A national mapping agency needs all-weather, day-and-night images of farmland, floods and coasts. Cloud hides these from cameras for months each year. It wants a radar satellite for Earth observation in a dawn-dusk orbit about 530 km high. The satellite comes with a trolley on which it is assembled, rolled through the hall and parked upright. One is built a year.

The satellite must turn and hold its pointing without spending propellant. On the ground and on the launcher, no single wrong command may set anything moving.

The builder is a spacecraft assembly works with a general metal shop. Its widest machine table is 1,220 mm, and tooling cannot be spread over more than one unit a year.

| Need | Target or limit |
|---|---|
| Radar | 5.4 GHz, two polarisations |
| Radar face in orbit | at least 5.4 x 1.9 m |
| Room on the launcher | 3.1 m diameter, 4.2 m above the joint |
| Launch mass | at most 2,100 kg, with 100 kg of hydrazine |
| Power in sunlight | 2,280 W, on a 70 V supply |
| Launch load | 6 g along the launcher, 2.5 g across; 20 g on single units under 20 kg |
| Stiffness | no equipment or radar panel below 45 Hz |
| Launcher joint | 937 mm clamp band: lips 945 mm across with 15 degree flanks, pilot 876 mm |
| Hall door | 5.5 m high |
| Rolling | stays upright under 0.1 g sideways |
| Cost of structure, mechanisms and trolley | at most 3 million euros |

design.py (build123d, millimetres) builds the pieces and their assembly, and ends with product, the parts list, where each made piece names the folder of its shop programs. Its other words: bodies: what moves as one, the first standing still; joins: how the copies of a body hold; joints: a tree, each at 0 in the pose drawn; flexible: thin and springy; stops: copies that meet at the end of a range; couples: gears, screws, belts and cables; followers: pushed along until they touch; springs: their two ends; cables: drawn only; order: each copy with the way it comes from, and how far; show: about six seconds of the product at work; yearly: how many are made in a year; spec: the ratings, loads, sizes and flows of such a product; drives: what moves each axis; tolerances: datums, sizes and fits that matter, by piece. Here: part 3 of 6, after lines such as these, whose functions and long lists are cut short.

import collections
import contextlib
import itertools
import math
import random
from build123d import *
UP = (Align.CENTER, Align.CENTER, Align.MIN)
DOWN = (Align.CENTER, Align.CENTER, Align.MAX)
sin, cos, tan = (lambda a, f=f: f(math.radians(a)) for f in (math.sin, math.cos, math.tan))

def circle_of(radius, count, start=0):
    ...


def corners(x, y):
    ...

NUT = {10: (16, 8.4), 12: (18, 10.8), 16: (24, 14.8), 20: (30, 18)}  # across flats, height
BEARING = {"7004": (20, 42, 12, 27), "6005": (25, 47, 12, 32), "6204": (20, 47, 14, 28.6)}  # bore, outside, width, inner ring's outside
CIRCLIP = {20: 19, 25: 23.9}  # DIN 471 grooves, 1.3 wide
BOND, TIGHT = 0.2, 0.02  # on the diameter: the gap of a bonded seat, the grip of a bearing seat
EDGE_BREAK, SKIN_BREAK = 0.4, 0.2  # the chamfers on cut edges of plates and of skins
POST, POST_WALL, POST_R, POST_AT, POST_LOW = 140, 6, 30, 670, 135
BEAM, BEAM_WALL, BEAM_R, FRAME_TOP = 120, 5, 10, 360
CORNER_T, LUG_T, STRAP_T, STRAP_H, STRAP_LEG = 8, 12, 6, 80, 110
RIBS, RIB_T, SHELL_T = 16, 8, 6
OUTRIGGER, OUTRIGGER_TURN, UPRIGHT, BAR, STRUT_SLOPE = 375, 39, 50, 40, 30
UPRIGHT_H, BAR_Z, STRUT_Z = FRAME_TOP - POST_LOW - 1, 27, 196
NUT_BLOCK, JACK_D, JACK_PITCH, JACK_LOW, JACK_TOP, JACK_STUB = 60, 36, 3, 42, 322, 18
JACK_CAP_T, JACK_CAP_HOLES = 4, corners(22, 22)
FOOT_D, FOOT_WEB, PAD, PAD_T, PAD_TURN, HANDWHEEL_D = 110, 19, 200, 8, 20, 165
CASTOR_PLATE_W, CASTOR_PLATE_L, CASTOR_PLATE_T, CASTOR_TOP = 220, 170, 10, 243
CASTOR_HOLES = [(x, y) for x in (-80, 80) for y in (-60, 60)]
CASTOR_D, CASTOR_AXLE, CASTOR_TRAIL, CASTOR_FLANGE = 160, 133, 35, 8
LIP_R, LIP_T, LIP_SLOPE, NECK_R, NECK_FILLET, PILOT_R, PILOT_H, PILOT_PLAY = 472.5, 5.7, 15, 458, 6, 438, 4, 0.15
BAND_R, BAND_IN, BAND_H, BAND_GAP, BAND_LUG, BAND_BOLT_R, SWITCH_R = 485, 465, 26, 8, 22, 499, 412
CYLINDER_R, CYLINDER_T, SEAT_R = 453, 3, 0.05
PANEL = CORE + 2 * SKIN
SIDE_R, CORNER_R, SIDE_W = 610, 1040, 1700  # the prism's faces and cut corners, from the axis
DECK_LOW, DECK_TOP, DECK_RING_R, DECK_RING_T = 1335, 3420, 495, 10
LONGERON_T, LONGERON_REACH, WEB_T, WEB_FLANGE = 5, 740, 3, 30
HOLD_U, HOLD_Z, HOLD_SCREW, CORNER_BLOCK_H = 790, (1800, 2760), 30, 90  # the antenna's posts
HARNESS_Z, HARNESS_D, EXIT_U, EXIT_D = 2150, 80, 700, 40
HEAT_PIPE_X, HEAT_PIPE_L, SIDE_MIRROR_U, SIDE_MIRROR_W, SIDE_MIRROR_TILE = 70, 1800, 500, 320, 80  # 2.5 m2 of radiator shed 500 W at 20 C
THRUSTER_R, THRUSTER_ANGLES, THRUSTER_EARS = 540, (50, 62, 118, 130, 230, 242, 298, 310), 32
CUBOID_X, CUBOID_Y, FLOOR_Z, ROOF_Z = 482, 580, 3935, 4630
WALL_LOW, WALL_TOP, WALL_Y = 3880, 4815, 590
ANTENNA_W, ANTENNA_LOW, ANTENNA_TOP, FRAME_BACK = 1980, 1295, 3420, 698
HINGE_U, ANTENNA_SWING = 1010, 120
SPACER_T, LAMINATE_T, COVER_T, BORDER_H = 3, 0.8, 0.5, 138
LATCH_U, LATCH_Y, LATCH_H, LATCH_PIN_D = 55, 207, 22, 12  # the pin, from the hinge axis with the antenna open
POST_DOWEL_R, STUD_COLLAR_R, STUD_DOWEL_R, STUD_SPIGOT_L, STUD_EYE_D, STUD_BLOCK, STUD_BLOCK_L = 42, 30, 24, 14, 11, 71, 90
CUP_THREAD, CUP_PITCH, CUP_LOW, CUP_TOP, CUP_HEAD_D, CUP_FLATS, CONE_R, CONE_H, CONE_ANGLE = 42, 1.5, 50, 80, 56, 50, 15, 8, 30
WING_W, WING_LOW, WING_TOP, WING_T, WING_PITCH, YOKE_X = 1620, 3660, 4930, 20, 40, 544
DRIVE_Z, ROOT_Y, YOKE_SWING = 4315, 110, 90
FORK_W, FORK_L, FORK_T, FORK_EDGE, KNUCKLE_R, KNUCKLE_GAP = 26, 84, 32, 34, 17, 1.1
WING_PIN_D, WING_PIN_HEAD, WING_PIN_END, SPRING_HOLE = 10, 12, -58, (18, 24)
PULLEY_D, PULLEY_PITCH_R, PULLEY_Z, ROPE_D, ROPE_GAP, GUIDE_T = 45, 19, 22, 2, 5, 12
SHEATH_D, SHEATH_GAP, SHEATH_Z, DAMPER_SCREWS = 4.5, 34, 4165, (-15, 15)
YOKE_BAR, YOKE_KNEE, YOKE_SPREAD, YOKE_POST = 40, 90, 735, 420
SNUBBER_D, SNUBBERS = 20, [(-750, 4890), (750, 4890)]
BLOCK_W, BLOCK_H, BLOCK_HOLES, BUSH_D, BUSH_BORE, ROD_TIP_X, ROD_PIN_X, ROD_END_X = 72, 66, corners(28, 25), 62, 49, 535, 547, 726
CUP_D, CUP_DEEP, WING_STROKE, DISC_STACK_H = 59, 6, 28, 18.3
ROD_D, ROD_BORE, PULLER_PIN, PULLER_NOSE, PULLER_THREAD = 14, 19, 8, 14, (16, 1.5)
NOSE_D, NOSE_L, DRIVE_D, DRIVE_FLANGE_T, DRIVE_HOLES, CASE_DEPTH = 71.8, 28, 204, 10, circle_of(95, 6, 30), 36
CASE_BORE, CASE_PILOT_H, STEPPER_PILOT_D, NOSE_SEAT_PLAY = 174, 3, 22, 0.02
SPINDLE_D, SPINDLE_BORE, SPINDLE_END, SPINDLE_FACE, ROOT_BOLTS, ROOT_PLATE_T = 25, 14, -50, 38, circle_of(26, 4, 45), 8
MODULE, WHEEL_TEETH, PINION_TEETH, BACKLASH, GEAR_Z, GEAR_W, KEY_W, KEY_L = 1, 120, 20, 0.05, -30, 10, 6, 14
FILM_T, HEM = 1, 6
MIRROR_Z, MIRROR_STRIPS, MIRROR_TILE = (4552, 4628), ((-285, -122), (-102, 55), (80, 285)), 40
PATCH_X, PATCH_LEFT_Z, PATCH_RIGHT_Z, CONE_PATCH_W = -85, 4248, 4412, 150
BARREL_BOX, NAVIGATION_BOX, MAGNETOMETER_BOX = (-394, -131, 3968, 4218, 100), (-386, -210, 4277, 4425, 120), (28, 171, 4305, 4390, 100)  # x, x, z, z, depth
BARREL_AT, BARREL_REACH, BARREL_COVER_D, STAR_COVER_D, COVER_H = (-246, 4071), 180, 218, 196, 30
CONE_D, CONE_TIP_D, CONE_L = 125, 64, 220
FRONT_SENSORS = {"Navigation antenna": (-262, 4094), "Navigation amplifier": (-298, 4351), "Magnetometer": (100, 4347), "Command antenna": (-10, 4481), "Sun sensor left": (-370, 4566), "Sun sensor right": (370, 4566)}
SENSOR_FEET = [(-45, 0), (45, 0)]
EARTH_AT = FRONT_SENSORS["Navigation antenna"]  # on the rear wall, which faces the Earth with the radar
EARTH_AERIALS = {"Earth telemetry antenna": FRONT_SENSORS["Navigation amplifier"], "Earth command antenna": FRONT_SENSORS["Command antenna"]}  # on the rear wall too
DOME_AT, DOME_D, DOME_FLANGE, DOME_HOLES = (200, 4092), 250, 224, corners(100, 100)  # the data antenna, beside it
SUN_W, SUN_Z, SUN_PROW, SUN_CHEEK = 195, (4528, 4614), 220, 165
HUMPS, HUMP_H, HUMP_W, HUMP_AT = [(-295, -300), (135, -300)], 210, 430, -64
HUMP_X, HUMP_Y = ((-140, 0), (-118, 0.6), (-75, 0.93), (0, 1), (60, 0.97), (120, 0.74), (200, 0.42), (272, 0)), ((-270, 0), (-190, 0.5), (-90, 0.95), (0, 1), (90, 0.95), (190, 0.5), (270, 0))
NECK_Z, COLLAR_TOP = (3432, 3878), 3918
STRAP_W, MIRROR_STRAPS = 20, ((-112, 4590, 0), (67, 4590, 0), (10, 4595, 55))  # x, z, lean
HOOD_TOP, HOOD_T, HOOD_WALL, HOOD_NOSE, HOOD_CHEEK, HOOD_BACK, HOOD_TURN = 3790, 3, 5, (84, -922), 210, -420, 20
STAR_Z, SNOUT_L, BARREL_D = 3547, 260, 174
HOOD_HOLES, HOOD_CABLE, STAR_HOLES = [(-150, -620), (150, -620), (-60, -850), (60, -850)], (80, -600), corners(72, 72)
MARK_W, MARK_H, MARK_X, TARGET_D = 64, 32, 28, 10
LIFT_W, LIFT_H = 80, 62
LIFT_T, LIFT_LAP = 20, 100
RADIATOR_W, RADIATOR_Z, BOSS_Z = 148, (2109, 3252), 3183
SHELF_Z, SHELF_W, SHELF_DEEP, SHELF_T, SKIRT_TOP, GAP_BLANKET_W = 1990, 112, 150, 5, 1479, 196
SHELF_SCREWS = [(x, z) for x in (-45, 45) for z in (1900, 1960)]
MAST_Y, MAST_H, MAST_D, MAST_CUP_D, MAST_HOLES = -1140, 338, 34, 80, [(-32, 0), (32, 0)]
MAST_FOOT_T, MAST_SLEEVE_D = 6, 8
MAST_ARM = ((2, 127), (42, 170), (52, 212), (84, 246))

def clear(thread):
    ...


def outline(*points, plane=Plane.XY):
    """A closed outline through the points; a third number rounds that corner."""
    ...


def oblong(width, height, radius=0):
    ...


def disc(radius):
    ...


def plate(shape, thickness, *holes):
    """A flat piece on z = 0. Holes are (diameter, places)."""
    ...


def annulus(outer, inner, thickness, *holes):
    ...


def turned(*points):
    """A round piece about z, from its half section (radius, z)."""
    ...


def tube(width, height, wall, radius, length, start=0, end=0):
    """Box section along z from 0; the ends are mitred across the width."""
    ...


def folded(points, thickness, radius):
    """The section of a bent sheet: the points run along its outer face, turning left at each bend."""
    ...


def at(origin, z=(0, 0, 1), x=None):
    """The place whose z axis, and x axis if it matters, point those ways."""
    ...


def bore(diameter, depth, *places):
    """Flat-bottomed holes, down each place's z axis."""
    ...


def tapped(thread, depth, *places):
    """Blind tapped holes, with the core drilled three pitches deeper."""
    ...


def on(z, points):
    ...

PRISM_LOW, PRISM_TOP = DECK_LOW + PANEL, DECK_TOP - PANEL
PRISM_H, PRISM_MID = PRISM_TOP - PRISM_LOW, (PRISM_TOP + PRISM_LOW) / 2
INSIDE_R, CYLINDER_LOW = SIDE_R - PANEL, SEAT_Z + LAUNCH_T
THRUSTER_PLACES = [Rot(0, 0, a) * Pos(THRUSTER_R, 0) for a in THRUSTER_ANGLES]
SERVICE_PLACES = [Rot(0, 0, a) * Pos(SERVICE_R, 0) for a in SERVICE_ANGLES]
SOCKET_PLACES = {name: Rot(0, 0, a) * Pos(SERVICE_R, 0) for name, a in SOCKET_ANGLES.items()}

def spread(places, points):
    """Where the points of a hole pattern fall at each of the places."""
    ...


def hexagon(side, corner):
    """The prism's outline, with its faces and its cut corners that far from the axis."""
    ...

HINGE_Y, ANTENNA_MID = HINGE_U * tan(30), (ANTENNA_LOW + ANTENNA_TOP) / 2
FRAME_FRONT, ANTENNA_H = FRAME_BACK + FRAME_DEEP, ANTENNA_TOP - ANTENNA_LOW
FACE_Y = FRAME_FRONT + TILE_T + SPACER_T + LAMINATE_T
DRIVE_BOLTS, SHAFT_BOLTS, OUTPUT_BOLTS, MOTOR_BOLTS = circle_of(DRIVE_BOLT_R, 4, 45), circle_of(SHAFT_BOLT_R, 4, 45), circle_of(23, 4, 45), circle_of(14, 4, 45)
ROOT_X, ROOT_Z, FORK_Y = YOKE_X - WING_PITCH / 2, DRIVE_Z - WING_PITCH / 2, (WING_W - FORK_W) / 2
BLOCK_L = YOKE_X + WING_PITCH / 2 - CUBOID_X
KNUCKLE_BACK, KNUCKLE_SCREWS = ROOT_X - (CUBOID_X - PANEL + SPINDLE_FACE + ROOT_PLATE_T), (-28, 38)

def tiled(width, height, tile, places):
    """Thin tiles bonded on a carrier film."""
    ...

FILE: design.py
def make_wing_damper():
    """Lets the wing open in about 20 s; its foot is screwed to the root plate's edge."""
    face, x = FORK_W / 2, -KNUCKLE_BACK - ROOT_PLATE_T / 2
    with BuildPart() as case:
        add(turned((8.1, 20), (20, 20), (20, 56), (18, 58), (0, 58), (0, 45), (8.1, 45)))
        with Locations((x, 0, face)):
            Box(ROOT_PLATE_T, 42, 4, align=UP)
        with Locations((x + 4, 0, face + 4)):
            Box(16, 18, 28, align=UP)
        bore(clear(4), 4, *on(face + 4, [(x, y) for y in DAMPER_SCREWS]))
    return case.part


def make_wing_damper_rotor():
    """Its peg stands in the free end of the fork's spring hole, with retaining compound against backlash."""
    low = FORK_W / 2 + 0.2
    with BuildPart() as rotor:
        add(turned((0, low), (8, low), (8, 44.9), (0, 44.9)))
        with BuildSketch(Plane.XY.offset(low)):
            SlotCenterPoint((SPRING_HOLE[0] / 2, SPRING_HOLE[1] / 2), SPRING_HOLE, 10)
        extrude(amount=6)
        with Locations((*SPRING_HOLE, low)):
            Cylinder(1.43, 10, align=DOWN)
        bore(WING_PIN_HEAD + 0.4, PULLEY_Z + 6, Pos(0, 0, PULLEY_Z + 6))
    return rotor.part


def make_rope_guide():
    """Straddles a panel's edge."""
    reach, x = PULLEY_Z - FORK_W / 2, WING_T / 2
    return plate(outline((-x, 0), (-x, -30), (-17, -30), (-17, reach + 8, 4), (17, reach + 8, 4), (17, -30), (x, -30), (x, 0)), GUIDE_T, (3.5, [(-ROPE_GAP, reach), (ROPE_GAP, reach)]))


def make_root_guide():
    """Plugs into the yoke head; the sheaths end on it, straight under the root pulley's groove."""
    reach, tongue = PULLEY_Z - FORK_W / 2, WING_T / 2 - 2 - BOND / 2
    inner, outer = (ROOT_X + s * SHEATH_GAP - YOKE_X for s in (-1, 1))
    shape = outline((-tongue, 0), (-tongue, -30, 2), (tongue, -30, 2), (tongue, 0), (outer + 5, 0), (outer + 5, reach + 9, 4), (inner - 5, reach + 9, 4), (inner - 5, 0))
    return plate(shape, GUIDE_T, (3, [(inner, reach), (outer, reach)]))


def make_turnbuckle():
    with BuildPart() as buckle:
        with BuildSketch():
            SlotOverall(56, 14)
            SlotOverall(40, 7, mode=Mode.SUBTRACT)
        extrude(amount=3, both=True)
    return buckle.part


def make_edge_clip():
    x = WING_T / 2 + 1
    with BuildPart() as clip:
        extrude(folded([(-x, 26), (-x, -2), (x, -2), (x, 26)], 1, 1), amount=7, both=True)
    return clip.part


def make_panel_snubber():
    """Keeps the outer panel's free corners from beating on the panel under it."""
    return plate(disc(SNUBBER_D / 2), WING_PITCH - WING_T)


def make_yoke_bar(length, mitre=0):
    return tube(YOKE_BAR, WING_T, 2, 3, length, mitre, mitre)


def make_yoke_foot():
    """Its ends lie open, and are broken inside and out."""
    with BuildPart() as foot:
        add(make_yoke_bar(WING_W))
        chamfer(foot.faces().filter_by(Plane.XY).edges(), EDGE_BREAK)
    return foot.part


def make_root_plate():
    x, drop = ROOT_Y + FORK_W / 2, ROOT_Z - DRIVE_Z
    knuckles = [(s * ROOT_Y, drop - y) for s in (-1, 1) for y in KNUCKLE_SCREWS]
    shape = outline((-x, drop - 48, 4), (x, drop - 48, 4), (x, 20, 4), (30, 38, 20), (-30, 38, 20), (-x, 20, 4))
    with BuildPart() as root:
        add(plate(shape, ROOT_PLATE_T, (clear(5), ROOT_BOLTS + knuckles), (SPINDLE_BORE + 2, [(0, 0)]), (36, [(-68, -25), (68, -25)])))
        tapped(4, 10, *[at((x, drop + y, ROOT_PLATE_T / 2), (1, 0, 0)) for y in DAMPER_SCREWS])
    return root.part


# ---------------------------------------------------------------- wing hold-downs


def cone_r(z):
    """The radius of the hold-downs' cups and cones, z above a cup's mouth."""
    return CUP_D / 2 + z * tan(CONE_ANGLE)


def make_hold_down_block():
    top, (d, pitch) = at((0, BLOCK_H / 2, ROD_PIN_X - CUBOID_X), (0, 1, 0)), PULLER_THREAD
    with BuildPart() as block:
        add(plate(oblong(BLOCK_W, BLOCK_H, 3), BLOCK_L, (clear(5), BLOCK_HOLES), (ROD_BORE, [(0, 0)])))
        with Locations((0, 0, BLOCK_L)):
            Cone(cone_r(-CUP_DEEP), cone_r(0), CUP_DEEP, align=DOWN, mode=Mode.SUBTRACT)
        bore(10.5, BLOCK_L - 30, *on(BLOCK_L, BLOCK_HOLES))
        bore(d, PULLER_NOSE + pitch, top)
        bore(d - pitch, BLOCK_H / 2 - 4, top)
        bore(PULLER_PIN + 0.2, BLOCK_H - 5, top)
    return block.part


def make_stack_bush(hole):
    """Each bush's cone sits without play in the dry-lubricated cup under it, and the flat faces stay 0.5 apart: at 5 kN a column bears 70 N m before it gaps, and 7 g ask for 35.
    The wide bores let the rod swing out with its panel. The outer one ends just proud of the cells, and houses the disc springs."""
    r, tip, land = BUSH_D / 2, 0.5 - CUP_DEEP, 0.5
    length = WING_PITCH if hole == BUSH_BORE else (WING_PITCH + WING_T) / 2 + 2
    end = [(cone_r(0), length), (cone_r(-CUP_DEEP), length - CUP_DEEP), (hole / 2, length - CUP_DEEP)] if hole == BUSH_BORE else [(11.5, length), (11.5, length - DISC_STACK_H), (hole / 2, length - DISC_STACK_H)]
    return turned((hole / 2, tip), (cone_r(tip), tip), (cone_r(land), land), (r, land), (r, length - 0.3), (r - 0.3, length), *end)


OUTER_BUSH_X = YOKE_X + 2.5 * WING_PITCH
CAP_X, CAP_L, KEEPER_X = OUTER_BUSH_X + (WING_PITCH + WING_T) / 2 + 2, 26, OUTER_BUSH_X - CUP_DEEP - NUT[10][1]


def make_hold_down_rod():
    """The puller's pin holds its eye while the cap draws it to 5 kN (10 N m), twice what 25 g pull; a nut behind the bush keeps it on the outer panel after release."""
    r, start, end, tip = ROD_D / 2, KEEPER_X - ROD_TIP_X - 3, CAP_X + CAP_L - ROD_TIP_X, ROD_END_X - ROD_TIP_X
    with BuildPart() as rod:
        add(turned((0, 0), (r - 1, 0), (r, 1), (r, start - 5), (4, start - 5), (4, start), (5, start), (5, end - 1), (4, end), (2.5, end), (2.5, tip - 0.5), (2, tip), (0, tip)))
        bore(PULLER_PIN + 0.2, ROD_D, at((0, r, ROD_PIN_X - ROD_TIP_X), (0, 1, 0)))
    return rod.part

def make_disc_springs():
    """Four packs of four, pressed from 19.4 to their fitted height. At 4.4 kN a mm, they keep the rod within 10% of its pull over 60 K either way."""
    h, t, inner, outer = DISC_STACK_H / 4, 4 * 1.1, 5.1, 10
    rims = (outer, 0), (outer, t), (inner + 0.5, h), (outer, 2 * h - t), (outer, 2 * h + t), (inner + 0.5, 3 * h), (outer, 4 * h - t), (outer, 4 * h)
    return turned(*rims, (outer - 0.5, 4 * h), (inner, 3 * h + t), (inner, 3 * h - t), (outer - 0.5, 2 * h), (inner, h + t), (inner, h - t), (outer - 0.5, 0))


def make_hold_down_cap():
    with BuildPart() as cap:
        add(turned((5, 0), (11, 0), (11, CAP_L - 2), (9, CAP_L), (5, CAP_L)))
        with Locations((0, -13.5, CAP_L), (0, 13.5, CAP_L)):
            Box(30, 10, 8, align=DOWN, mode=Mode.SUBTRACT)
    return cap.part


# ---------------------------------------------------------------- solar drives; z = 0 is the wall's inner face

GEAR_CENTRES, CASE_Z = MODULE * (WHEEL_TEETH + PINION_TEETH) / 2, -DRIVE_FLANGE_T - CASE_DEPTH
STEPPER_BOLTS, SLIP_RING_BOLTS = spread([Pos(GEAR_CENTRES, 0)], MOTOR_BOLTS), circle_of(34, 3, 60)
KEY_Z, HUB_TOP = GEAR_Z + KEY_L / 2 + 1, GEAR_Z + KEY_L + 2


def make_drive_housing():
    """The step under its flange centres the gear case, and so sets the gears' centre distance. The seat in the flange grips its bearing; the one in the nose is a sliding fit."""
    pilot, sliding = CASE_BORE / 2 - 0.05, (BEARING["6005"][1] + NOSE_SEAT_PLAY) / 2
    seat, width, low, r, nose = (BEARING["6005"][1] - TIGHT) / 2, BEARING["6005"][2], -DRIVE_FLANGE_T, DRIVE_D / 2, NOSE_D / 2
    with BuildPart() as housing:
        add(turned((seat + 0.5, low), (pilot - 0.5, low), (pilot, low + 0.5), (pilot, low + CASE_PILOT_H), (r, low + CASE_PILOT_H), (r, 0), (nose, 0), (nose, NOSE_L - 1), (nose - 1, NOSE_L), (sliding + 0.5, NOSE_L), (sliding, NOSE_L - 0.5), (sliding, NOSE_L - width),
                   (seat - 2.5, NOSE_L - width), (seat - 2.5, low + width), (seat, low + width), (seat, low + 0.5)))
        bore(clear(5), DRIVE_FLANGE_T, *on(0, DRIVE_HOLES))
    return housing.part


def make_drive_spindle():
    r, hole, groove, flange = SPINDLE_D / 2, SPINDLE_BORE / 2, CIRCLIP[SPINDLE_D] / 2, SPINDLE_FACE - 8
    with BuildPart() as spindle:
        add(turned((hole, SPINDLE_END), (r - 1, SPINDLE_END), (r, SPINDLE_END + 1), (r, GEAR_Z - 1.3), (groove, GEAR_Z - 1.3), (groove, GEAR_Z), (r, GEAR_Z), (r, NOSE_L), (15.5, NOSE_L), (15.5, flange), (34, flange), (34, SPINDLE_FACE), (hole, SPINDLE_FACE)))
        bore(5, 8, *on(SPINDLE_FACE, ROOT_BOLTS))
        with BuildSketch(Plane.YZ.offset(r - 3.5)):
            with Locations((0, KEY_Z)):
                SlotOverall(KEY_L, KEY_W, rotation=90)
        extrude(amount=5, mode=Mode.SUBTRACT)
    return spindle.part


def make_drive_key():
    with BuildPart() as key:
        with BuildSketch():
            SlotOverall(KEY_L, KEY_W)
        extrude(amount=KEY_W)
    return key.part


def make_drive_spacer():
    return annulus(15.5, SPINDLE_D / 2 + 0.15, -DRIVE_FLANGE_T - HUB_TOP)


def involute_teeth(teeth):
    """20 degree teeth, the first on +x."""
    pitch = MODULE * teeth / 2
    base, root, tip = pitch * cos(20), pitch - 1.25 * MODULE, pitch + MODULE
    roll = lambda r: math.degrees(math.sqrt(max(r / base, 1) ** 2 - 1) - math.acos(min(base / r, 1)))
    half = lambda r: 90 / teeth - math.degrees(BACKLASH / 2 / pitch) + roll(pitch) - roll(r)
    low = max(base, pitch - MODULE)
    edges = []
    for k in range(teeth):
        point = lambda r, a: circle_of(r, 1, 360 * k / teeth + a)[0]
        flank = lambda s: [point(r, s * half(r)) for r in (low, (low + tip) / 2, tip)]
        foot, rising, falling = half(low) + math.degrees(0.2 * MODULE / root), flank(-1), flank(1)[::-1]
        edges += [Edge.make_line(point(root, -foot), rising[0]), Edge.make_three_point_arc(*rising), Edge.make_three_point_arc(rising[2], point(tip, 0), falling[0]), Edge.make_three_point_arc(*falling),
                  Edge.make_line(falling[2], point(root, foot)), Edge.make_line(point(root, foot), point(root, 360 / teeth - foot))]
    return Face(Wire(edges))


def make_drive_wheel():
    with BuildPart() as wheel:
        add(turned(*WHEEL_BLANK))
        extrude(Plane.XY.offset(GEAR_Z) * involute_teeth(WHEEL_TEETH), amount=HUB_TOP - GEAR_Z, mode=Mode.INTERSECT)
        with Locations((0, 0, GEAR_Z)):
            Box(SPINDLE_D / 2 + 2.8, KEY_W + 0.05, HUB_TOP - GEAR_Z, align=(Align.MIN, Align.CENTER, Align.MIN), mode=Mode.SUBTRACT)
    return wheel.part


def make_drive_pinion():
    with BuildPart() as pinion:
        add(turned(*PINION_BLANK))
        extrude(Plane.XY.offset(GEAR_Z - 9) * involute_teeth(PINION_TEETH), amount=GEAR_W + 10, mode=Mode.INTERSECT)
        bore(4, 8.5, at((8.5, 0, GEAR_Z - 5), (1, 0, 0)))
    return pinion.part


def gear_blank(teeth, hole, low, top, hub, hub_end):
    """The half section of a gear before its teeth are cut; the hub ends at hub_end."""
    tip, near, far = MODULE * (teeth / 2 + 1), *((top, low) if hub_end > top else (low, top))
    return (hole / 2, far), (tip, far), (tip, near), (hub, near), (hub, hub_end), (hole / 2, hub_end)


WHEEL_BLANK = gear_blank(WHEEL_TEETH, SPINDLE_D + 0.03, GEAR_Z, GEAR_Z + GEAR_W, 21, HUB_TOP)
PINION_BLANK = gear_blank(PINION_TEETH, 8.02, GEAR_Z - 1, GEAR_Z + GEAR_W + 1, 8.5, GEAR_Z - 9)


def make_gear_case():
    r, top, floor = DRIVE_D / 2, CASE_PILOT_H - DRIVE_FLANGE_T, CASE_Z + 6
    with BuildPart() as case:
        add(turned((15, CASE_Z), (r - 1, CASE_Z), (r, CASE_Z + 1), (r, top), (CASE_BORE / 2, top), (CASE_BORE / 2, floor), (15, floor)))
        bore(clear(5), top - CASE_Z, *on(top, DRIVE_HOLES))
        bore(STEPPER_PILOT_D + 0.03, 6, Pos(GEAR_CENTRES, 0, floor))
        bore(clear(3), 6, *on(floor, STEPPER_BOLTS))
        bore(4, 6, *on(floor, SLIP_RING_BOLTS))
    return case.part


def make_drive_stepper():
    with BuildPart() as motor:
        add(turned((0, -46), (18, -46), (18, 0), (STEPPER_PILOT_D / 2, 0), (STEPPER_PILOT_D / 2, 2), (4.1, 2), (4.1, -12), (0, -12)))
        extrude(Plane.XY.offset(-46) * oblong(42, 42, 5), amount=-48)
        bore(3, 7, *on(0, MOTOR_BOLTS))
    return motor.part


def make_slip_ring():
    with BuildPart() as stator:
        add(turned((0, -78), (27, -78), (27, -4), (40, -4), (40, 0), (14.95, 0), (14.95, 3), (13, 3), (13, -70), (0, -70)))
        bore(clear(4), 4, *on(0, SLIP_RING_BOLTS))
    return stator.part


def make_slip_ring_rotor():
    end, spigot = SPINDLE_END - CASE_Z, SPINDLE_BORE / 2 - 0.03
    return turned((0, -69.8), (12.8, -69.8), (12.8, end), (spigot, end), (spigot, end + 11.5), (spigot - 0.5, end + 12), (5, end + 12), (5, end - 10), (0, end - 10))


# ---------------------------------------------------------------- blankets


def film(points, facets):
    """One blanket's thickness, laid on a surface of three-cornered facets."""
    dot = lambda u, v: u[0] * v[0] + u[1] * v[1] + u[2] * v[2]
    inner, outer, around = [Vector(*p) for p in points], [], [[] for _ in points]
    for facet in facets:
        a, b, c = (inner[k] for k in facet)
        for k in facet:
            around[k].append(tuple((b - a).cross(c - a).normalized()))
    sides = {(facet[k - 1], facet[k]) for facet in facets for k in range(3)}
    rim = sorted(side for side in sides if side[::-1] not in sides)
    on_rim, ends = {k for k, _ in rim}, [(min(row), max(row)) for row in zip(*points)]
    for k, normals in enumerate(around):
        trimmed = [i for i in (2, 1) if k in on_rim and min(abs(points[k][i] - end) for end in ends[i]) < 1e-6 and max(abs(n[i]) for n in normals) < 0.9]
        way = [0, 0, 0]
        for _ in range(6):  # settles one thickness from all the facets that meet here; cut edges stay square
            way = [0 if i in trimmed else way[i] + sum(n[i] * (FILM_T - dot(n, way)) for n in normals) / len(normals) for i in range(3)]
        outer.append(inner[k] + Vector(*way))
    corners_of_faces = [[outer[k] for k in facet] for facet in facets] + [[inner[k] for k in facet[::-1]] for facet in facets]
    corners_of_faces += [face for a, b in rim for face in ([inner[a], inner[b], outer[b]], [inner[a], outer[b], outer[a]])]
    with BuildPart() as blanket:
        add(Solid(Shell([Face(Wire.make_polygon(face)) for face in corners_of_faces])), clean=False)
    blanket.part.underside = points, facets  # the shape of its pad
    return blanket.part


def between(table, x):
    """Reads a table of (x, value) rows along straight lines."""
    x = min(max(x, table[0][0]), table[-1][0])
    return next(v + (w - v) * (x - a) / (b - a) for (a, v), (b, w) in zip(table, table[1:]) if a <= x <= b)


def quilt(width, height, cell, rise, slant=0, drape=lambda x, y: 0, hems=(1, 1, 1, 1), curve=None):
    """A rectangle with flat hems (left, right, bottom, top) and creases up to rise high, which run with the slant or in fans."""
    dice = random.Random(round(width * height + rise))

    def lines(size, step, start, end):
        low, high = start * HEM - size / 2, size / 2 - end * HEM
        count = max(2, round((high - low) / step))
        return [(-size / 2, 0)] * start + [(low + (high - low) * k / count, (high - low) / count * (0 < k < count)) for k in range(count + 1)] + [(size / 2, 0)] * end

    xs, ys = lines(width, cell[0], *hems[:2]), lines(height, cell[1], *hems[2:])
    lean = lambda i, j: slant or (1 if math.sin(0.9 * i + 0.35 * j) + math.cos(0.6 * j - 0.2 * i) > 0 else -1)
    crease, points, facets = {}, [], []
    for i, (x0, free_x) in enumerate(xs):
        for j, (y0, free_y) in enumerate(ys):
            before = crease.get((i - 1, j - lean(i, j)))
            crease[i, j] = min(1, before * dice.uniform(0.6, 1.3)) if before is not None and dice.random() < 0.6 else dice.random() ** 2
            x, y = x0 + free_x * dice.uniform(-0.24, 0.24), y0 + free_y * dice.uniform(-0.24, 0.24)
            flat = (hems[0] and i < 2) or (hems[1] and i > len(xs) - 3) or (hems[2] and j < 2) or (hems[3] and j > len(ys) - 3)
            z = 0 if flat else drape(x, y) + rise * (0.05 + 0.95 * crease[i, j] * (0 < j < len(ys) - 1))
            points.append(((curve + z) * math.sin(x / curve), y, (curve + z) * math.cos(x / curve)) if curve else (x, y, z))
            if i and j:
                a, b, c, d = len(points) - len(ys) - 2, len(points) - 2, len(points) - 1, len(points) - len(ys) - 1
                facets += [(a, b, c), (a, c, d)] if lean(i, j) > 0 else [(a, b, d), (b, c, d)]
    return film(points, facets)


def wrapping(rings, cell, rise, shut=True, per_side=7):
    """A blanket drawn over something, through rings (x0, x1, y0, y1, z, roundness), with creases that spread from it."""
    dice = random.Random(round(sum(map(sum, rings))))
    edge = [(1, 2 * k / per_side - 1) for k in range(per_side)]
    square = edge + [(-v, u) for u, v in edge] + [(-u, -v) for u, v in edge] + [(v, -u) for u, v in edge]

    def loop(x0, x1, y0, y1, z, roundness):
        turns = [2 * math.pi * (k / len(square) - 1 / 8) for k in range(len(square))]
        mixed = [(u + (math.cos(a) - u) * roundness, v + (math.sin(a) - v) * roundness) for (u, v), a in zip(square, turns)]
        return [Vector((x0 + x1 + u * (x1 - x0)) / 2, (y0 + y1 + v * (y1 - y0)) / 2, z) for u, v in mixed]

    loops = [loop(*rings[0])]
    for ring in rings[1:]:
        start, end = loops[-1], loop(*ring)
        steps = round(max((b - a).length for a, b in zip(start, end)) / cell)
        creases = [dice.random() ** 2 for _ in square]
        for k in range(1, steps):
            creases = [c * dice.uniform(0.6, 1.2) if dice.random() < 0.6 else dice.random() ** 2 for c in creases]
            row = []
            for i, (a, b, c) in enumerate(zip(start, end, creases)):
                beside = (a - start[i - 1]) * (1 - k / steps) + (b - end[i - 1]) * (k / steps)
                room = min(1, (min((b - a).cross(beside.normalized()).length / steps, beside.length) / 14) ** 3)  # it lies flat where it is drawn tight
                across, up = ((k + room * dice.uniform(-0.3, 0.3)) / steps for _ in "xz")
                row.append(Vector(a.X + (b.X - a.X) * across, a.Y + (b.Y - a.Y) * across, a.Z + (b.Z - a.Z) * up + min(rise, (b - a).length / steps / 2) * room * c))
            loops.append(row)
        loops.append(end)
    n, facets = len(square), []
    for r in range(len(loops) - 1):
        for k in range(n):
            a, b, c, d = r * n + k, r * n + (k + 1) % n, (r + 1) * n + (k + 1) % n, (r + 1) * n + k
            facets += [(a, b, c), (a, c, d)] if dice.random() < 0.5 else [(a, b, d), (b, c, d)]
    points = [p for row in loops for p in row]
    if shut:
        last = len(points) - n
        facets += [(last + k, last + (k + 1) % n, len(points)) for k in range(n)]
        points.append(sum(loops[-1], Vector()) / n)
    return film([tuple(p) for p in points], facets)


def hemmed(x0, x1, y0, y1):
    return [(x0, x1, y0, y1, 0, 0), (x0 + HEM, x1 - HEM, y0 + HEM, y1 - HEM, 0, 0)]


def boxed(x0, x1, y0, y1, depth):
    return [(x0 - 7, x1 + 7, y0 - 7, y1 + 7, 1, 0), (x0 - 3, x1 + 3, y0 - 3, y1 + 3, 6, 0), (x0, x1, y0, y1, depth, 0.04)]


def ringed(x, y, diameter, z):
    return x - diameter / 2, x + diameter / 2, y - diameter / 2, y + diameter / 2, z, 1


INNER_X = CUBOID_X - PANEL
EDGE_W, FOOT_Z = FACE_Y + COVER_T - FRAME_BACK, (CYLINDER_LOW + 2, DECK_LOW - DECK_RING_T - 1)
END_BLANKET_W, FACE_BLANKET_Z = 2 * (HINGE_U + LATCH_U - 137), (PRISM_LOW + 40, PRISM_TOP - 40)


def make_antenna_cover():
    """One for each tile."""
    return plate(oblong(ANTENNA_W / 2, ANTENNA_H / 2, 1), COVER_T)


def make_alignment_target():
    """A theodolite sights these to measure a panel's flatness."""
    return turned((0, 0), (TARGET_D / 2, 0), (TARGET_D / 2, 9), (TARGET_D / 2 - 1, 10), (0, 10))


def make_antenna_border():
    """One layer of polyimide film 0.05 thick, coated with germanium and with no metal, so that the two outer rows of patches radiate through it."""
    return quilt(ANTENNA_W / 2, BORDER_H, (38, 26), 2.5)


def make_antenna_edge_blanket():
    return quilt(EDGE_W, ANTENNA_H, (38, 27), 11, slant=1, drape=lambda x, y: 3 * math.cos(math.pi * x / EDGE_W))


def make_antenna_end_blanket():
    return quilt(END_BLANKET_W, EDGE_W, (60, 50), 5)


def make_antenna_back_blanket():
    x, y = ANTENNA_W / 2, ANTENNA_H / 2
    notched = [(sx * px, sy * py) for sx, sy in corners(1, 1) for px, py in ((x, y - 115), (x - 205, y - 115), (x - 205, y))[:: 1 if sx * sy > 0 else -1]]
    return plate(outline(*notched), FILM_T, (2 * STUD_COLLAR_R + 4, [(u, z - ANTENNA_MID) for u in (-HOLD_U, HOLD_U) for z in HOLD_Z]), (EXIT_D, [(u, HARNESS_Z - ANTENNA_MID) for u in (-EXIT_U, EXIT_U)]))


def make_side_blanket():
    return quilt(2 * (EXIT_U - EXIT_D), FACE_BLANKET_Z[1] - FACE_BLANKET_Z[0], (85, 95), 16, drape=lambda x, y: 8)


def make_middle_blanket():
    """Between a side panel's two radiators."""
    return quilt(2 * SIDE_MIRROR_U - SIDE_MIRROR_W - 4, FACE_BLANKET_Z[1] - FACE_BLANKET_Z[0], (85, 95), 16, drape=lambda x, y: 8)


def make_corner_blanket():
    return quilt(RADIATOR_W, PRISM_H, (45, 65), 9)


def make_gap_blanket():
    return quilt(RADIATOR_W, DECK_TOP - RADIATOR_Z[1], (24, 24), 12, drape=lambda x, y: 8)


def make_mast_blanket():
    return quilt(RADIATOR_W, RADIATOR_Z[0] - SHELF_Z, (22, 28), 8)


def make_pedestal_blanket():
    """Hangs from the shelf, and rolls over the harness below it."""
    height = SHELF_Z - SKIRT_TOP
    depth = ((0, 10), (25, 55), (60, 80), (100, 66), (140, 36), (225, 50), (290, 130), (height, SHELF_DEEP + 3))
    return quilt(GAP_BLANKET_W, height, (11.5, 34), 8, drape=lambda x, y: between(depth, y + height / 2) * between(((0, 1), (68, 1), (86, 0.1)), abs(x)), hems=(1, 1, 1, 0))


def make_skirt_blanket():
    return quilt(GAP_BLANKET_W, SKIRT_TOP - DECK_LOW, (45, 45), 2.5, slant=1)


def make_release_blanket():
    return wrapping([(-65, 51, -88, 88, 0, 0.5), (-59, 47, -80, 80, 52, 0.7), (-41, 38, -60, 60, 58, 1), (-31, 33, -48, 48, 55, 1), (-9, 9, -9, 9, 17, 1)], 30, 5)


def make_neck_blanket():
    """A sixth of the cylinder, hemmed down its two sides."""
    return quilt(CYLINDER_R * math.pi / 3 - 4, NECK_Z[1] - NECK_Z[0], (42, 50), 16, drape=lambda x, y: 2, hems=(1, 1, 0, 0), curve=CYLINDER_R + 0.05)


def make_collar_blanket():
    """An eighth of the cylinder; two lie between the wing walls, taped along the top."""
    return quilt(CYLINDER_R * math.pi / 4 - 3, COLLAR_TOP - NECK_Z[1] - 2, (24, 16), 8, drape=lambda x, y: 2, hems=(1, 1, 0, 1), curve=CYLINDER_R + 0.05)


def make_foot_blanket():
    """A sixth of the cylinder above the launcher ring; it flares out under the deck ring."""
    height = FOOT_Z[1] - FOOT_Z[0]
    return quilt(CYLINDER_R * math.pi / 3 - 4, height, (52, 18), 4, drape=lambda x, y: 2 + 34 * min(1, 1.6 * y / height + 0.8) ** 2, hems=(1, 1, 0, 0), curve=CYLINDER_R + 0.05)


def fitting_room(width):
    return oblong(width + 2, 2 * THRUSTER_EARS + 18, 8)


def make_mouth_blanket():
    """Shuts the launcher ring under tank, valve and lines; the slot round its rim lets the air out during the ascent."""
    return plate(disc(PILOT_R - 0.3) - fitting_room(40) - [Pos(s * SWITCH_R, 0) * fitting_room(30) for s in (-1, 1)], FILM_T)


def make_bottom_blanket():
    """Under the bottom deck; only nozzles, valve caps and sockets look out."""
    rooms = [place * fitting_room(width) for places, width in ((THRUSTER_PLACES, 40), (SERVICE_PLACES, 30), (SOCKET_PLACES.values(), 46)) for place in places]
    return plate(hexagon(SIDE_R, CORNER_R - 20) - rooms, FILM_T, (2 * DECK_RING_R + 2, [(0, 0)]))


def make_mirror_strap():
    return quilt(STRAP_W, MIRROR_Z[1] - MIRROR_Z[0], (4, 16), 3)


def make_barrel_blanket():
    collar = [ringed(*BARREL_AT, BARREL_D + 14, BARREL_BOX[4] + 4), ringed(*BARREL_AT, BARREL_D + 5, BARREL_REACH - 12)]
    return wrapping(hemmed(-INNER_X, PATCH_X, FLOOR_Z, PATCH_LEFT_Z) + boxed(*BARREL_BOX) + collar, 28, 10, shut=False, per_side=9)


def lidded(x0, x1, y0, y1, depth):
    x, y = (x0 + x1) / 2, (y0 + y1) / 2
    return boxed(x0, x1, y0, y1, depth) + [(x - 20, x + 20, y - 16, y + 16, depth + 3, 0.3)]


def make_navigation_blanket():
    return wrapping(hemmed(-INNER_X, PATCH_X, PATCH_LEFT_Z, MIRROR_Z[0] - 2) + lidded(*NAVIGATION_BOX), 34, 13, per_side=9)


def make_front_blanket():
    return quilt(INNER_X - PATCH_X, MAGNETOMETER_BOX[2] - 30 - FLOOR_Z, (50, 30), 20, drape=lambda x, y: 5)


def make_magnetometer_blanket():
    return wrapping(hemmed(PATCH_X, MAGNETOMETER_BOX[1] + 30, MAGNETOMETER_BOX[2] - 30, PATCH_RIGHT_Z) + lidded(*MAGNETOMETER_BOX), 30, 10)


def make_shoulder_blanket():
    return quilt(INNER_X - MAGNETOMETER_BOX[1] - 30, MIRROR_Z[0] - 2 - MAGNETOMETER_BOX[2] + 30, (28, 40), 16)


def make_brow_blanket():
    return quilt(MAGNETOMETER_BOX[1] + 30 - PATCH_X - CONE_PATCH_W, MIRROR_Z[0] - 2 - PATCH_RIGHT_Z, (22, 24), 12)


def make_cone_blanket():
    """One layer of film coated with germanium, which passes radio waves."""
    x, z = FRONT_SENSORS["Command antenna"]
    return wrapping(hemmed(PATCH_X, PATCH_X + CONE_PATCH_W, PATCH_RIGHT_Z, MIRROR_Z[0] - 2) + [ringed(x, z, CONE_D - 2, 3), ringed(x, z, CONE_TIP_D, CONE_L), ringed(x, z, 24, CONE_L + 6)], 55, 4, per_side=5)


def make_rear_blanket(aerial):
    """Two of them share the rear wall's upper half; each leaves one aerial's radome bare."""
    (x, z), seam = EARTH_AERIALS[aerial], sum(x for x, _ in EARTH_AERIALS.values()) / 2
    return wrapping(hemmed(*sorted((seam, math.copysign(INNER_X, x - seam))), PATCH_LEFT_Z, ROOF_Z) + [ringed(x, z, 130, 13), ringed(x, z, 83, 16), ringed(x, z, 74, 46)], 45, 12, shut=False)


def make_dome_blanket():
    """Leaves the data antenna's dome bare."""
    (x, z), half = DOME_AT, DOME_D / 2 + 14
    return wrapping(hemmed(PATCH_X, INNER_X, FLOOR_Z, PATCH_LEFT_Z) + [(x - half, x + half, z - half, z + half, 14, 0.04), ringed(x, z, DOME_D + 16, 30), ringed(x, z, DOME_D + 7, 60)], 45, 8, shut=False)


def make_roof_blanket():
    return quilt(2 * INNER_X, CUBOID_Y, (55, 55), 18)


def make_hump_blanket():
    return quilt(HUMP_W, CUBOID_Y, (26, 36), 14, drape=lambda x, y: 12 + (HUMP_H - 18) * between(HUMP_X, x - HUMP_AT) * between(HUMP_Y, y - HUMPS[0][1] - CUBOID_Y / 2))


def make_floor_blanket():
    return quilt(2 * INNER_X, CUBOID_Y - CYLINDER_R - 2, (50, 28), 14)


def make_wall_edge_blanket():
    return quilt(PANEL + 8, WALL_TOP - WALL_LOW, (11, 45), 5)


def make_deck_blanket():
    return quilt(270, 430, (45, 50), 14)


HOOD_LOW = DECK_TOP + 5
HOOD_H = HOOD_TOP - HOOD_T - HOOD_LOW


def make_snout_blanket():
    x = HOOD_CHEEK / 2 - 2
    return wrapping(hemmed(-x, x, HOOD_LOW - STAR_Z, HOOD_TOP - STAR_Z) + [(-95, 95, -105, 200, 50, 0.45), ringed(0, 0, BARREL_D + 5, SNOUT_L - 12)], 34, 14, shut=False)


def make_hood_nose_blanket():
    return quilt(2 * HOOD_NOSE[0] - 4, HOOD_TOP - HOOD_LOW, (26, 36), 12)


def make_hood_side_blanket():
    return quilt(400, HOOD_TOP - HOOD_LOW, (45, 42), 14)


# ---------------------------------------------------------------- sensors, aerials and other fittings outside

HOOD_CORNER = (HOOD_NOSE[0] + HOOD_CHEEK * cos(HOOD_TURN), HOOD_NOSE[1] + HOOD_CHEEK * sin(HOOD_TURN))
HOOD_PLAN = [(-HOOD_CORNER[0], HOOD_BACK), (-HOOD_CORNER[0], HOOD_CORNER[1]), (-HOOD_NOSE[0], HOOD_NOSE[1]), HOOD_NOSE, HOOD_CORNER, (HOOD_CORNER[0], HOOD_BACK)]


def cheek(side, z):
    """The middle of one of the hood's slanted faces."""
    x, y = ((a + b) / 2 for a, b in zip(HOOD_NOSE, HOOD_CORNER))
    return at((side * x, y, z), (side * sin(HOOD_TURN), -cos(HOOD_TURN), 0), (cos(HOOD_TURN), side * sin(HOOD_TURN), 0))


def make_hood_plate(thickness, *holes):
    return plate(outline(HOOD_PLAN[0], *[(*p, 8 + HOOD_WALL) for p in HOOD_PLAN[1:-1]], HOOD_PLAN[-1]), thickness, (2 * DECK_RING_R + 4, [(0, 0)]), *holes)


def make_hood_wall():
    faces = [cheek(side, STAR_Z - HOOD_LOW) for side in (-1, 1)]
    with BuildPart() as wall:
        extrude(folded(HOOD_PLAN, HOOD_WALL, 8), amount=HOOD_H)
        bore(5, HOOD_WALL, *[face * Pos(*p) for face in faces for p in STAR_HOLES])
        bore(EXIT_D, HOOD_WALL, *faces)
    return wall.part


def make_sighting_mark():
    """A black pointer that hangs from the hood's lid in front of the blanket; the star sensors are surveyed against it."""
    x, top = MARK_W / 2, 1
    with BuildPart() as mark:
        extrude(Plane.YZ * folded([(55, top), (0, top), (0, top - MARK_H)], 1, 1), amount=x, both=True)
        for s in (-1, 1):
            extrude(outline((s * x, -3), (s * x, top - MARK_H), (s * 2, top - MARK_H), plane=Plane.XZ), amount=2, both=True, mode=Mode.SUBTRACT)
    return mark.part


def barrel(low, top):
    """A baffle's half section, open at the top."""
    r = BARREL_D / 2
    return (55, low), (55, top - 110), (r, top - 70), (r, top), (r - 3, top), (r - 3, top - 68), (30, top - 120), (0, top - 120)


def make_star_sensor():
    with BuildPart() as sensor:
        add(plate(oblong(160, 160, 8), 5, (clear(5), STAR_HOLES)))
        add(turned((0, 0), *barrel(0, SNOUT_L - 1)))
    return sensor.part


def sensor_case(width, height, depth):
    with BuildPart() as case:
        extrude(oblong(width, height, 6), amount=depth)
        bore(10, depth - 5, *on(depth, SENSOR_FEET))
        bore(clear(5), 5, *on(5, SENSOR_FEET))
    return case.part


def make_barrel_unit(aerial):
    """A case with an open barrel: the Earth sensor's baffle, or the choke ring round the navigation antenna's patch."""
    x, y = (a - b for a, b in zip(BARREL_AT, EARTH_AT))
    with BuildPart() as unit:
        add(sensor_case(230, 228, BARREL_BOX[4] - 8))
        with Locations((x, y, BARREL_BOX[4] - 8)):
            add(annulus(BARREL_D / 2, BARREL_D / 2 - 3, BARREL_REACH - BARREL_BOX[4] + 7))
            if aerial:
                Cylinder(28, BARREL_REACH - BARREL_BOX[4], align=UP)
    return unit.part


def make_command_antenna():
    with BuildPart() as antenna:
        add(turned((0, 0), (54, 0), (54, 5), (34, 5), (26, CONE_L - 6, 6), (0, CONE_L - 6)))
        bore(clear(5), 5, *on(5, SENSOR_FEET))
    return antenna.part


def make_data_antenna():
    """A phased array on a dome, whose beam follows the ground station over half the sky."""
    r = DOME_D / 2
    with BuildPart() as antenna:
        add(plate(oblong(DOME_FLANGE, DOME_FLANGE, 10), 5, (clear(5), DOME_HOLES)))
        add(turned((0, 0), (r, 0), (r, r + 50, r - 5), (0, r + 50)))
    return antenna.part


def make_sensor_cover(diameter):
    """Taped on until launch."""
    r = diameter / 2 - 1
    return turned((0, 0), (r, 0, 4), (r, COVER_H), (r + 1, COVER_H), (r + 1, -1, 5), (0, -1))


def make_sun_sensor_housing():
    """A prow on a foot, open above the foot for its screws and lead."""
    low, top = (z - FRONT_SENSORS["Sun sensor left"][1] for z in SUN_Z)
    x, foot = SUN_W / 2, MIRROR_Z[0] - FRONT_SENSORS["Sun sensor left"][1]
    plan = lambda w: Plane.XZ * outline((w - x, 45 + w), (x - w, 45 + w), (x - w, SUN_CHEEK - w / 2), (0, SUN_PROW - w), (w - x, SUN_CHEEK - w / 2))
    with BuildPart() as housing:
        extrude(Pos(0, low) * plan(0), amount=top - low, dir=(0, 1, 0))
        extrude(outline((-74, foot), (74, foot), (74, top), (-74, top)), amount=45)
        extrude(Pos(0, low + 3) * plan(3), amount=top - low - 6, dir=(0, 1, 0), mode=Mode.SUBTRACT)
        extrude(Plane.XY.offset(5) * outline((-71, foot + 3), (71, foot + 3), (71, top + 1), (-71, top + 1)), amount=37, mode=Mode.SUBTRACT)
        bore(clear(5), 5, *on(5, SENSOR_FEET))
        bore(10, SUN_PROW, *on(SUN_PROW + 10, SENSOR_FEET))
        bore(12, 50, Pos(0, 0, 50))
        bore(12, 4, at((0, top, 130), (0, 1, 0)))
    return housing.part


def make_sun_sensor_foil():
    """Shuts a cheek of the prow once its screws are in."""
    return plate(oblong(math.hypot(SUN_W / 2, SUN_PROW - SUN_CHEEK) - 1, SUN_Z[1] - SUN_Z[0] - 1, 1), COVER_T)


def make_sun_sensor():
    return turned((0, 0), (15, 0), (15, 10), (9, 16), (0, 16))


def make_corner_horn_bracket():
    with BuildPart() as bracket:
        extrude(Plane.XZ * outline((-13, 0), (13, 0), (18, 30), (42, 38), (42, 60), (-6, 66, 6)), amount=16, both=True)
    return bracket.part


def make_corner_horn():
    return turned((0, 0), (9, 0), (14, 30), (12.5, 30), (6, 4), (0, 4))


def make_mirrors(width, height, tile=MIRROR_TILE):
    nx, ny = round(width / tile), round(height / tile)
    return tiled(width, height, (width / nx - 1.5, height / ny - 1.5), [((i + 0.5) * width / nx - width / 2, (j + 0.5) * height / ny - height / 2) for i in range(nx) for j in range(ny)])


def make_alignment_boss():
    return turned((7, 0), (20, 0), (20, 4), (13, 12), (7, 12))


def make_mast_shelf():
    """Stands out from the front longeron; z is height."""
    with BuildPart() as shelf:
        extrude(Plane.YZ * folded([(0, -110), (0, 0), (-SHELF_DEEP, 0)], SHELF_T, 8), amount=SHELF_W / 2, both=True)
        bore(clear(5), SHELF_T, *[at((x, -SHELF_T, z - SHELF_Z), (0, -1, 0)) for x, z in SHELF_SCREWS])
        bore(5, SHELF_T, *on(0, spread([Pos(0, MAST_Y + CORNER_R)], MAST_HOLES)))
        bore(14, SHELF_T, Pos(0, MAST_Y + CORNER_R))
    return shelf.part


def make_antenna_mast():
    r, cup = MAST_D / 2, MAST_CUP_D / 2
    with BuildPart() as mast:
        add(turned((0, 0), (44, 0), (44, MAST_FOOT_T), (25, MAST_FOOT_T), (r + 4, 60), (r - 2, 110), (r, 270), (cup - 6, 300), (cup, MAST_H), (0, MAST_H)))
        for side in (-1, 1):
            with BuildLine(Plane.XZ) as arm:
                FilletPolyline(*[(side * x, z) for x, z in MAST_ARM], radius=20)
            for radius, mode in ((9, Mode.ADD), (3, Mode.SUBTRACT)):
                sweep(Plane(arm.line @ 0, z_dir=arm.line % 0) * disc(radius), arm.line, mode=mode)
        bore(14, MAST_H, Pos(0, 0, MAST_H))
        bore(MAST_SLEEVE_D + 0.4, MAST_FOOT_T, *on(MAST_FOOT_T, MAST_HOLES))
    return mast.part


def make_mast_sleeve():
    """Takes the screw's pull off the plastic foot."""
    return turned((clear(5) / 2, 0), (MAST_SLEEVE_D / 2, 0), (MAST_SLEEVE_D / 2, MAST_FOOT_T), (clear(5) / 2, MAST_FOOT_T))


def make_telemetry_antenna():
    return turned((0, 0), (MAST_CUP_D / 2 - 4, 0), (MAST_CUP_D / 2 - 10, 10, 8), (0, 14))


def make_lifting_lug():
    """Three of them lift the satellite. Its fork straddles the shear web, and is lapped and welded inside the longeron."""
    x, gap, low, crotch = LIFT_W / 2, WEB_FLANGE / 2 + 2, -PANEL - LIFT_LAP, 2 - PANEL
    shape = outline((-x, low), (-gap, low), (-gap, crotch, 2), (gap, crotch, 2), (gap, low), (x, low), (x, 16), (16, LIFT_H, 5), (-16, LIFT_H, 5), (-x, 16))
    return plate(shape, LIFT_T, (14, [(0, LIFT_H - 22)]))


# ---------------------------------------------------------------- the fitter's plan: where each copy goes, on which body, in what order

PLACES, BODIES = collections.defaultdict(list), collections.defaultdict(list, frame=[])
JOINS, ORDER, JOINTS, COUPLES, FOLLOWERS, SPRINGS, STOPS, DRIVES, CABLES, FITTED = [], [], [], [], [], [], [], [], [], collections.Counter()
BENCH = [(Location(), "frame", ORDER)]
X, Y, Z, FLIP = Vector(1, 0, 0), Vector(0, 1, 0), Vector(0, 0, 1), Rot(0, 180, 0)


def here(*point):
    return [round(v, 3) for v in (BENCH[-1][0] * Pos(*point)).position]


def along(way, place=Location()):
    frame = BENCH[-1][0] * place
    return [round(v, 5) + 0 for v in (frame * Pos(way)).position - frame.position]


def step(names, way, travel, further=()):
    steps = BENCH[-1][2]
    route = {"path": [[v * travel for v in way], *map(list, further)]} if further else {"from": way, "travel": travel}
    steps.append({"put": names} | (route if steps else {}))


@contextlib.contextmanager
def working(place=Location(), body=None, group=None, way=Z, travel=300):
    """Work goes on at a place and on a body; a group is built aside, and then comes in from that way."""
    frame, old, steps = BENCH[-1]
    BENCH.append((frame * place, body or old, [] if group else steps))
    yield
    way, steps = along(way), BENCH.pop()[2]
    if group:
        FITTED[group] += 1
        BENCH[-1][2].append({"group": f"{group} {FITTED[group]}", "steps": steps})
        step([f"@{group} {FITTED[group]}"], way, travel)


def copy(name, place, body=None):
    PLACES[name].append(BENCH[-1][0] * place)
    BODIES[body or BENCH[-1][1]].append(f"{name}-{len(PLACES[name])}")
    return f"{name}-{len(PLACES[name])}"


def join(first, second, how):
    JOINS.extend([a, b, how] for a in first for b in second)


def put(name, *places, way=Z, travel=100, further=(), to=(), by="glue", body=None):
    """Copies that come in from that way, in their own coordinates (after moves from further out), and are joined to others."""
    names, ways = [], collections.defaultdict(list)
    for place in places or [Location()]:
        names.append(copy(name, place, body))
        ways[tuple(along(way, place)), tuple(tuple(along(move, place)) for move in further)].append(names[-1])
    for (direction, beyond), together in ways.items():
        step(together, list(direction), travel, beyond)
    join(names, to, by)
    return names


def weld(name, *places, **words):
    return put(name, *places, by="weld", **words)


def put_unit(place, parts, way=Z, travel=100, further=()):
    """The parts of one bought unit, each with its body, go in together."""
    names = [copy(name, place, body) for name, body in parts.items()]
    step(names, along(way, place), travel, [along(move, place) for move in further])
    return names


def screws(thread, length, places, locked=False):
    """Those with a short grip get thread lock."""
    return put(f"Screw M{thread}x{length}" + (", thread lock" if locked else ""), *places, travel=length + 10)


def joint(name, kind, parent, point=(0, 0, 0), axis=Z, moves=None, **words):
    JOINTS.append({"name": name, "type": kind, "on": parent, "moves": moves or name, "at": here(*point), "axis": along(Vector(axis)), **words})


def stop(name, value, first, second):
    STOPS.append({"joint": name, "at": value, "between": [first, second]})


def drive(name, motor, rated, peak, speed):
    DRIVES.append({"joint": name, "by": motor, "rated": rated, "peak": peak, "speed": speed})


def turns(*angles):
    return [Rot(0, 0, a) for a in angles]


def upright(thickness):
    """Stands a flat piece up, with its y along z, about the plane y = 0."""
    return at((0, thickness / 2, 0), -Y, X)


def copies(name, piece):
    return [place * piece for place in PLACES[name]]

# Trolley

JACK_LIFT = POST_LOW + 0.5 + BAR_Z - NUT_BLOCK / 2 - JACK_LOW
JACK_DROP = JACK_TOP - JACK_LOW - JACK_LIFT - NUT_BLOCK - JACK_CAP_T  # until the handwheel meets the cap; this lifts the trolley
LEVELLER_NUT_Z = FRAME_TOP - BEAM + BEAM_R
LEVELLER_LIFT, LEVELLER_DROP = 205.2, JACK_TOP - LEVELLER_NUT_Z  # up until the foot meets the beam, and down until the screw leaves its nut
JACK_TURNS, JACK_DOWN, LEVELLER_UP, LEVELLER_DOWN = (360 * travel / JACK_PITCH for travel in (JACK_LIFT, -JACK_DROP, LEVELLER_LIFT, -LEVELLER_DROP))
OUTRIGGER_FOLD = 88.9


def cap_jack_nut(top):
    cap = put("Jack cap", Pos(0, 0, top), travel=20)
    screws(4, 10, on(top + JACK_CAP_T, JACK_CAP_HOLES))
    return cap


def fit_jack():
    spindle = put("Jack screw", way=-Z, travel=260)
    foot = put("Jack foot", Pos(0, 0, PAD_T), way=-Z, travel=30)
    put("Circlip 20", Pos(0, 0, JACK_LOW - FOOT_WEB - 1.55), way=-Z, travel=20, to=spindle, by="snap")
    return foot


def lay_pad(name, under_body):
    put("Jack pad", way=X, travel=PAD + 50, body=name)
    joint(name, "slide", under_body, axis=X, range=[0, PAD], loose=True)


def weld_castor_seat(beam):
    """Its +y is toward the beam."""
    base = weld("Castor plate", way=-Y, to=[beam])
    weld("Castor gusset", *[at((x, CASTOR_PLATE_L / 2, CASTOR_PLATE_T), -X, -Y) for x in (RIB_T - 105, 105)], way=X, to=base + [beam])
    weld("Castor boss", Pos(0, 0, CASTOR_PLATE_T), to=base)


def fit_castor(name):
    put_unit(Location(), {"Castor top": None, "Castor fork": f"{name} swivel", "Castor wheels": f"{name} wheels"}, way=-Z)
    for x, y in CASTOR_HOLES:
        put("Nut M12", Pos(x, y, -CASTOR_FLANGE - NUT[12][1]), way=X * math.copysign(1, x), travel=45)
    put("Screw M12x30, thread lock", *on(CASTOR_PLATE_T, CASTOR_HOLES), travel=40, further=[Y * -250, Z * -200])
    joint(f"{name} swivel", "hinge", "frame")
    joint(f"{name} wheels", "hinge", f"{name} swivel", (0, CASTOR_TRAIL, -CASTOR_AXLE), X)


def fit_outrigger(name, sense):
    jack, low = f"{name} jack", POST_LOW + 0.5
    with working(body=name, group="outrigger", way=X, travel=150):
        post = put("Outrigger upright", Pos(0, 0, low))
        bar = weld("Outrigger bar", at((UPRIGHT / 2, 0, low + BAR_Z), X, Z), to=post)
        weld("Outrigger strut", at((UPRIGHT / 2, 0, low + STRUT_Z), (cos(STRUT_SLOPE), 0, -sin(STRUT_SLOPE)), (sin(STRUT_SLOPE), 0, cos(STRUT_SLOPE))), way=X, to=post + bar)
        nut = weld("Jack nut", Pos(OUTRIGGER, 0, low + BAR_Z - NUT_BLOCK / 2), way=X, to=bar)
        with working(Pos(OUTRIGGER, 0)):
            cap = cap_jack_nut(low + BAR_Z + NUT_BLOCK / 2)
        with working(Pos(OUTRIGGER, 0), body=jack):
            foot = fit_jack()
            wheel = put("Handwheel", Pos(0, 0, JACK_TOP))
            put("Handwheel pin", at((-20, 0, JACK_TOP + 10), X), travel=50, to=wheel, by="press")
            joint(jack, "screw", name, pitch=JACK_PITCH, range=[JACK_DOWN, JACK_TURNS])
    put("Outrigger pin", Pos(0, 0, FRAME_TOP + CORNER_T), travel=270)
    put("Circlip 25", Pos(0, 0, POST_LOW - LUG_T - 1.75), way=-Z, travel=20)
    joint(name, "hinge", "frame", axis=Z * sense, range=[-OUTRIGGER_TURN - OUTRIGGER_FOLD, 90 - OUTRIGGER_TURN + OUTRIGGER_FOLD], after={jack: JACK_TURNS})
    stop(jack, JACK_TURNS, foot[0], nut[0])
    stop(jack, JACK_DOWN, wheel[0], cap[0])
    with working(Pos(OUTRIGGER, 0) * Rot(0, 0, -PAD_TURN * sense)):
        lay_pad(f"{name} pad", jack)
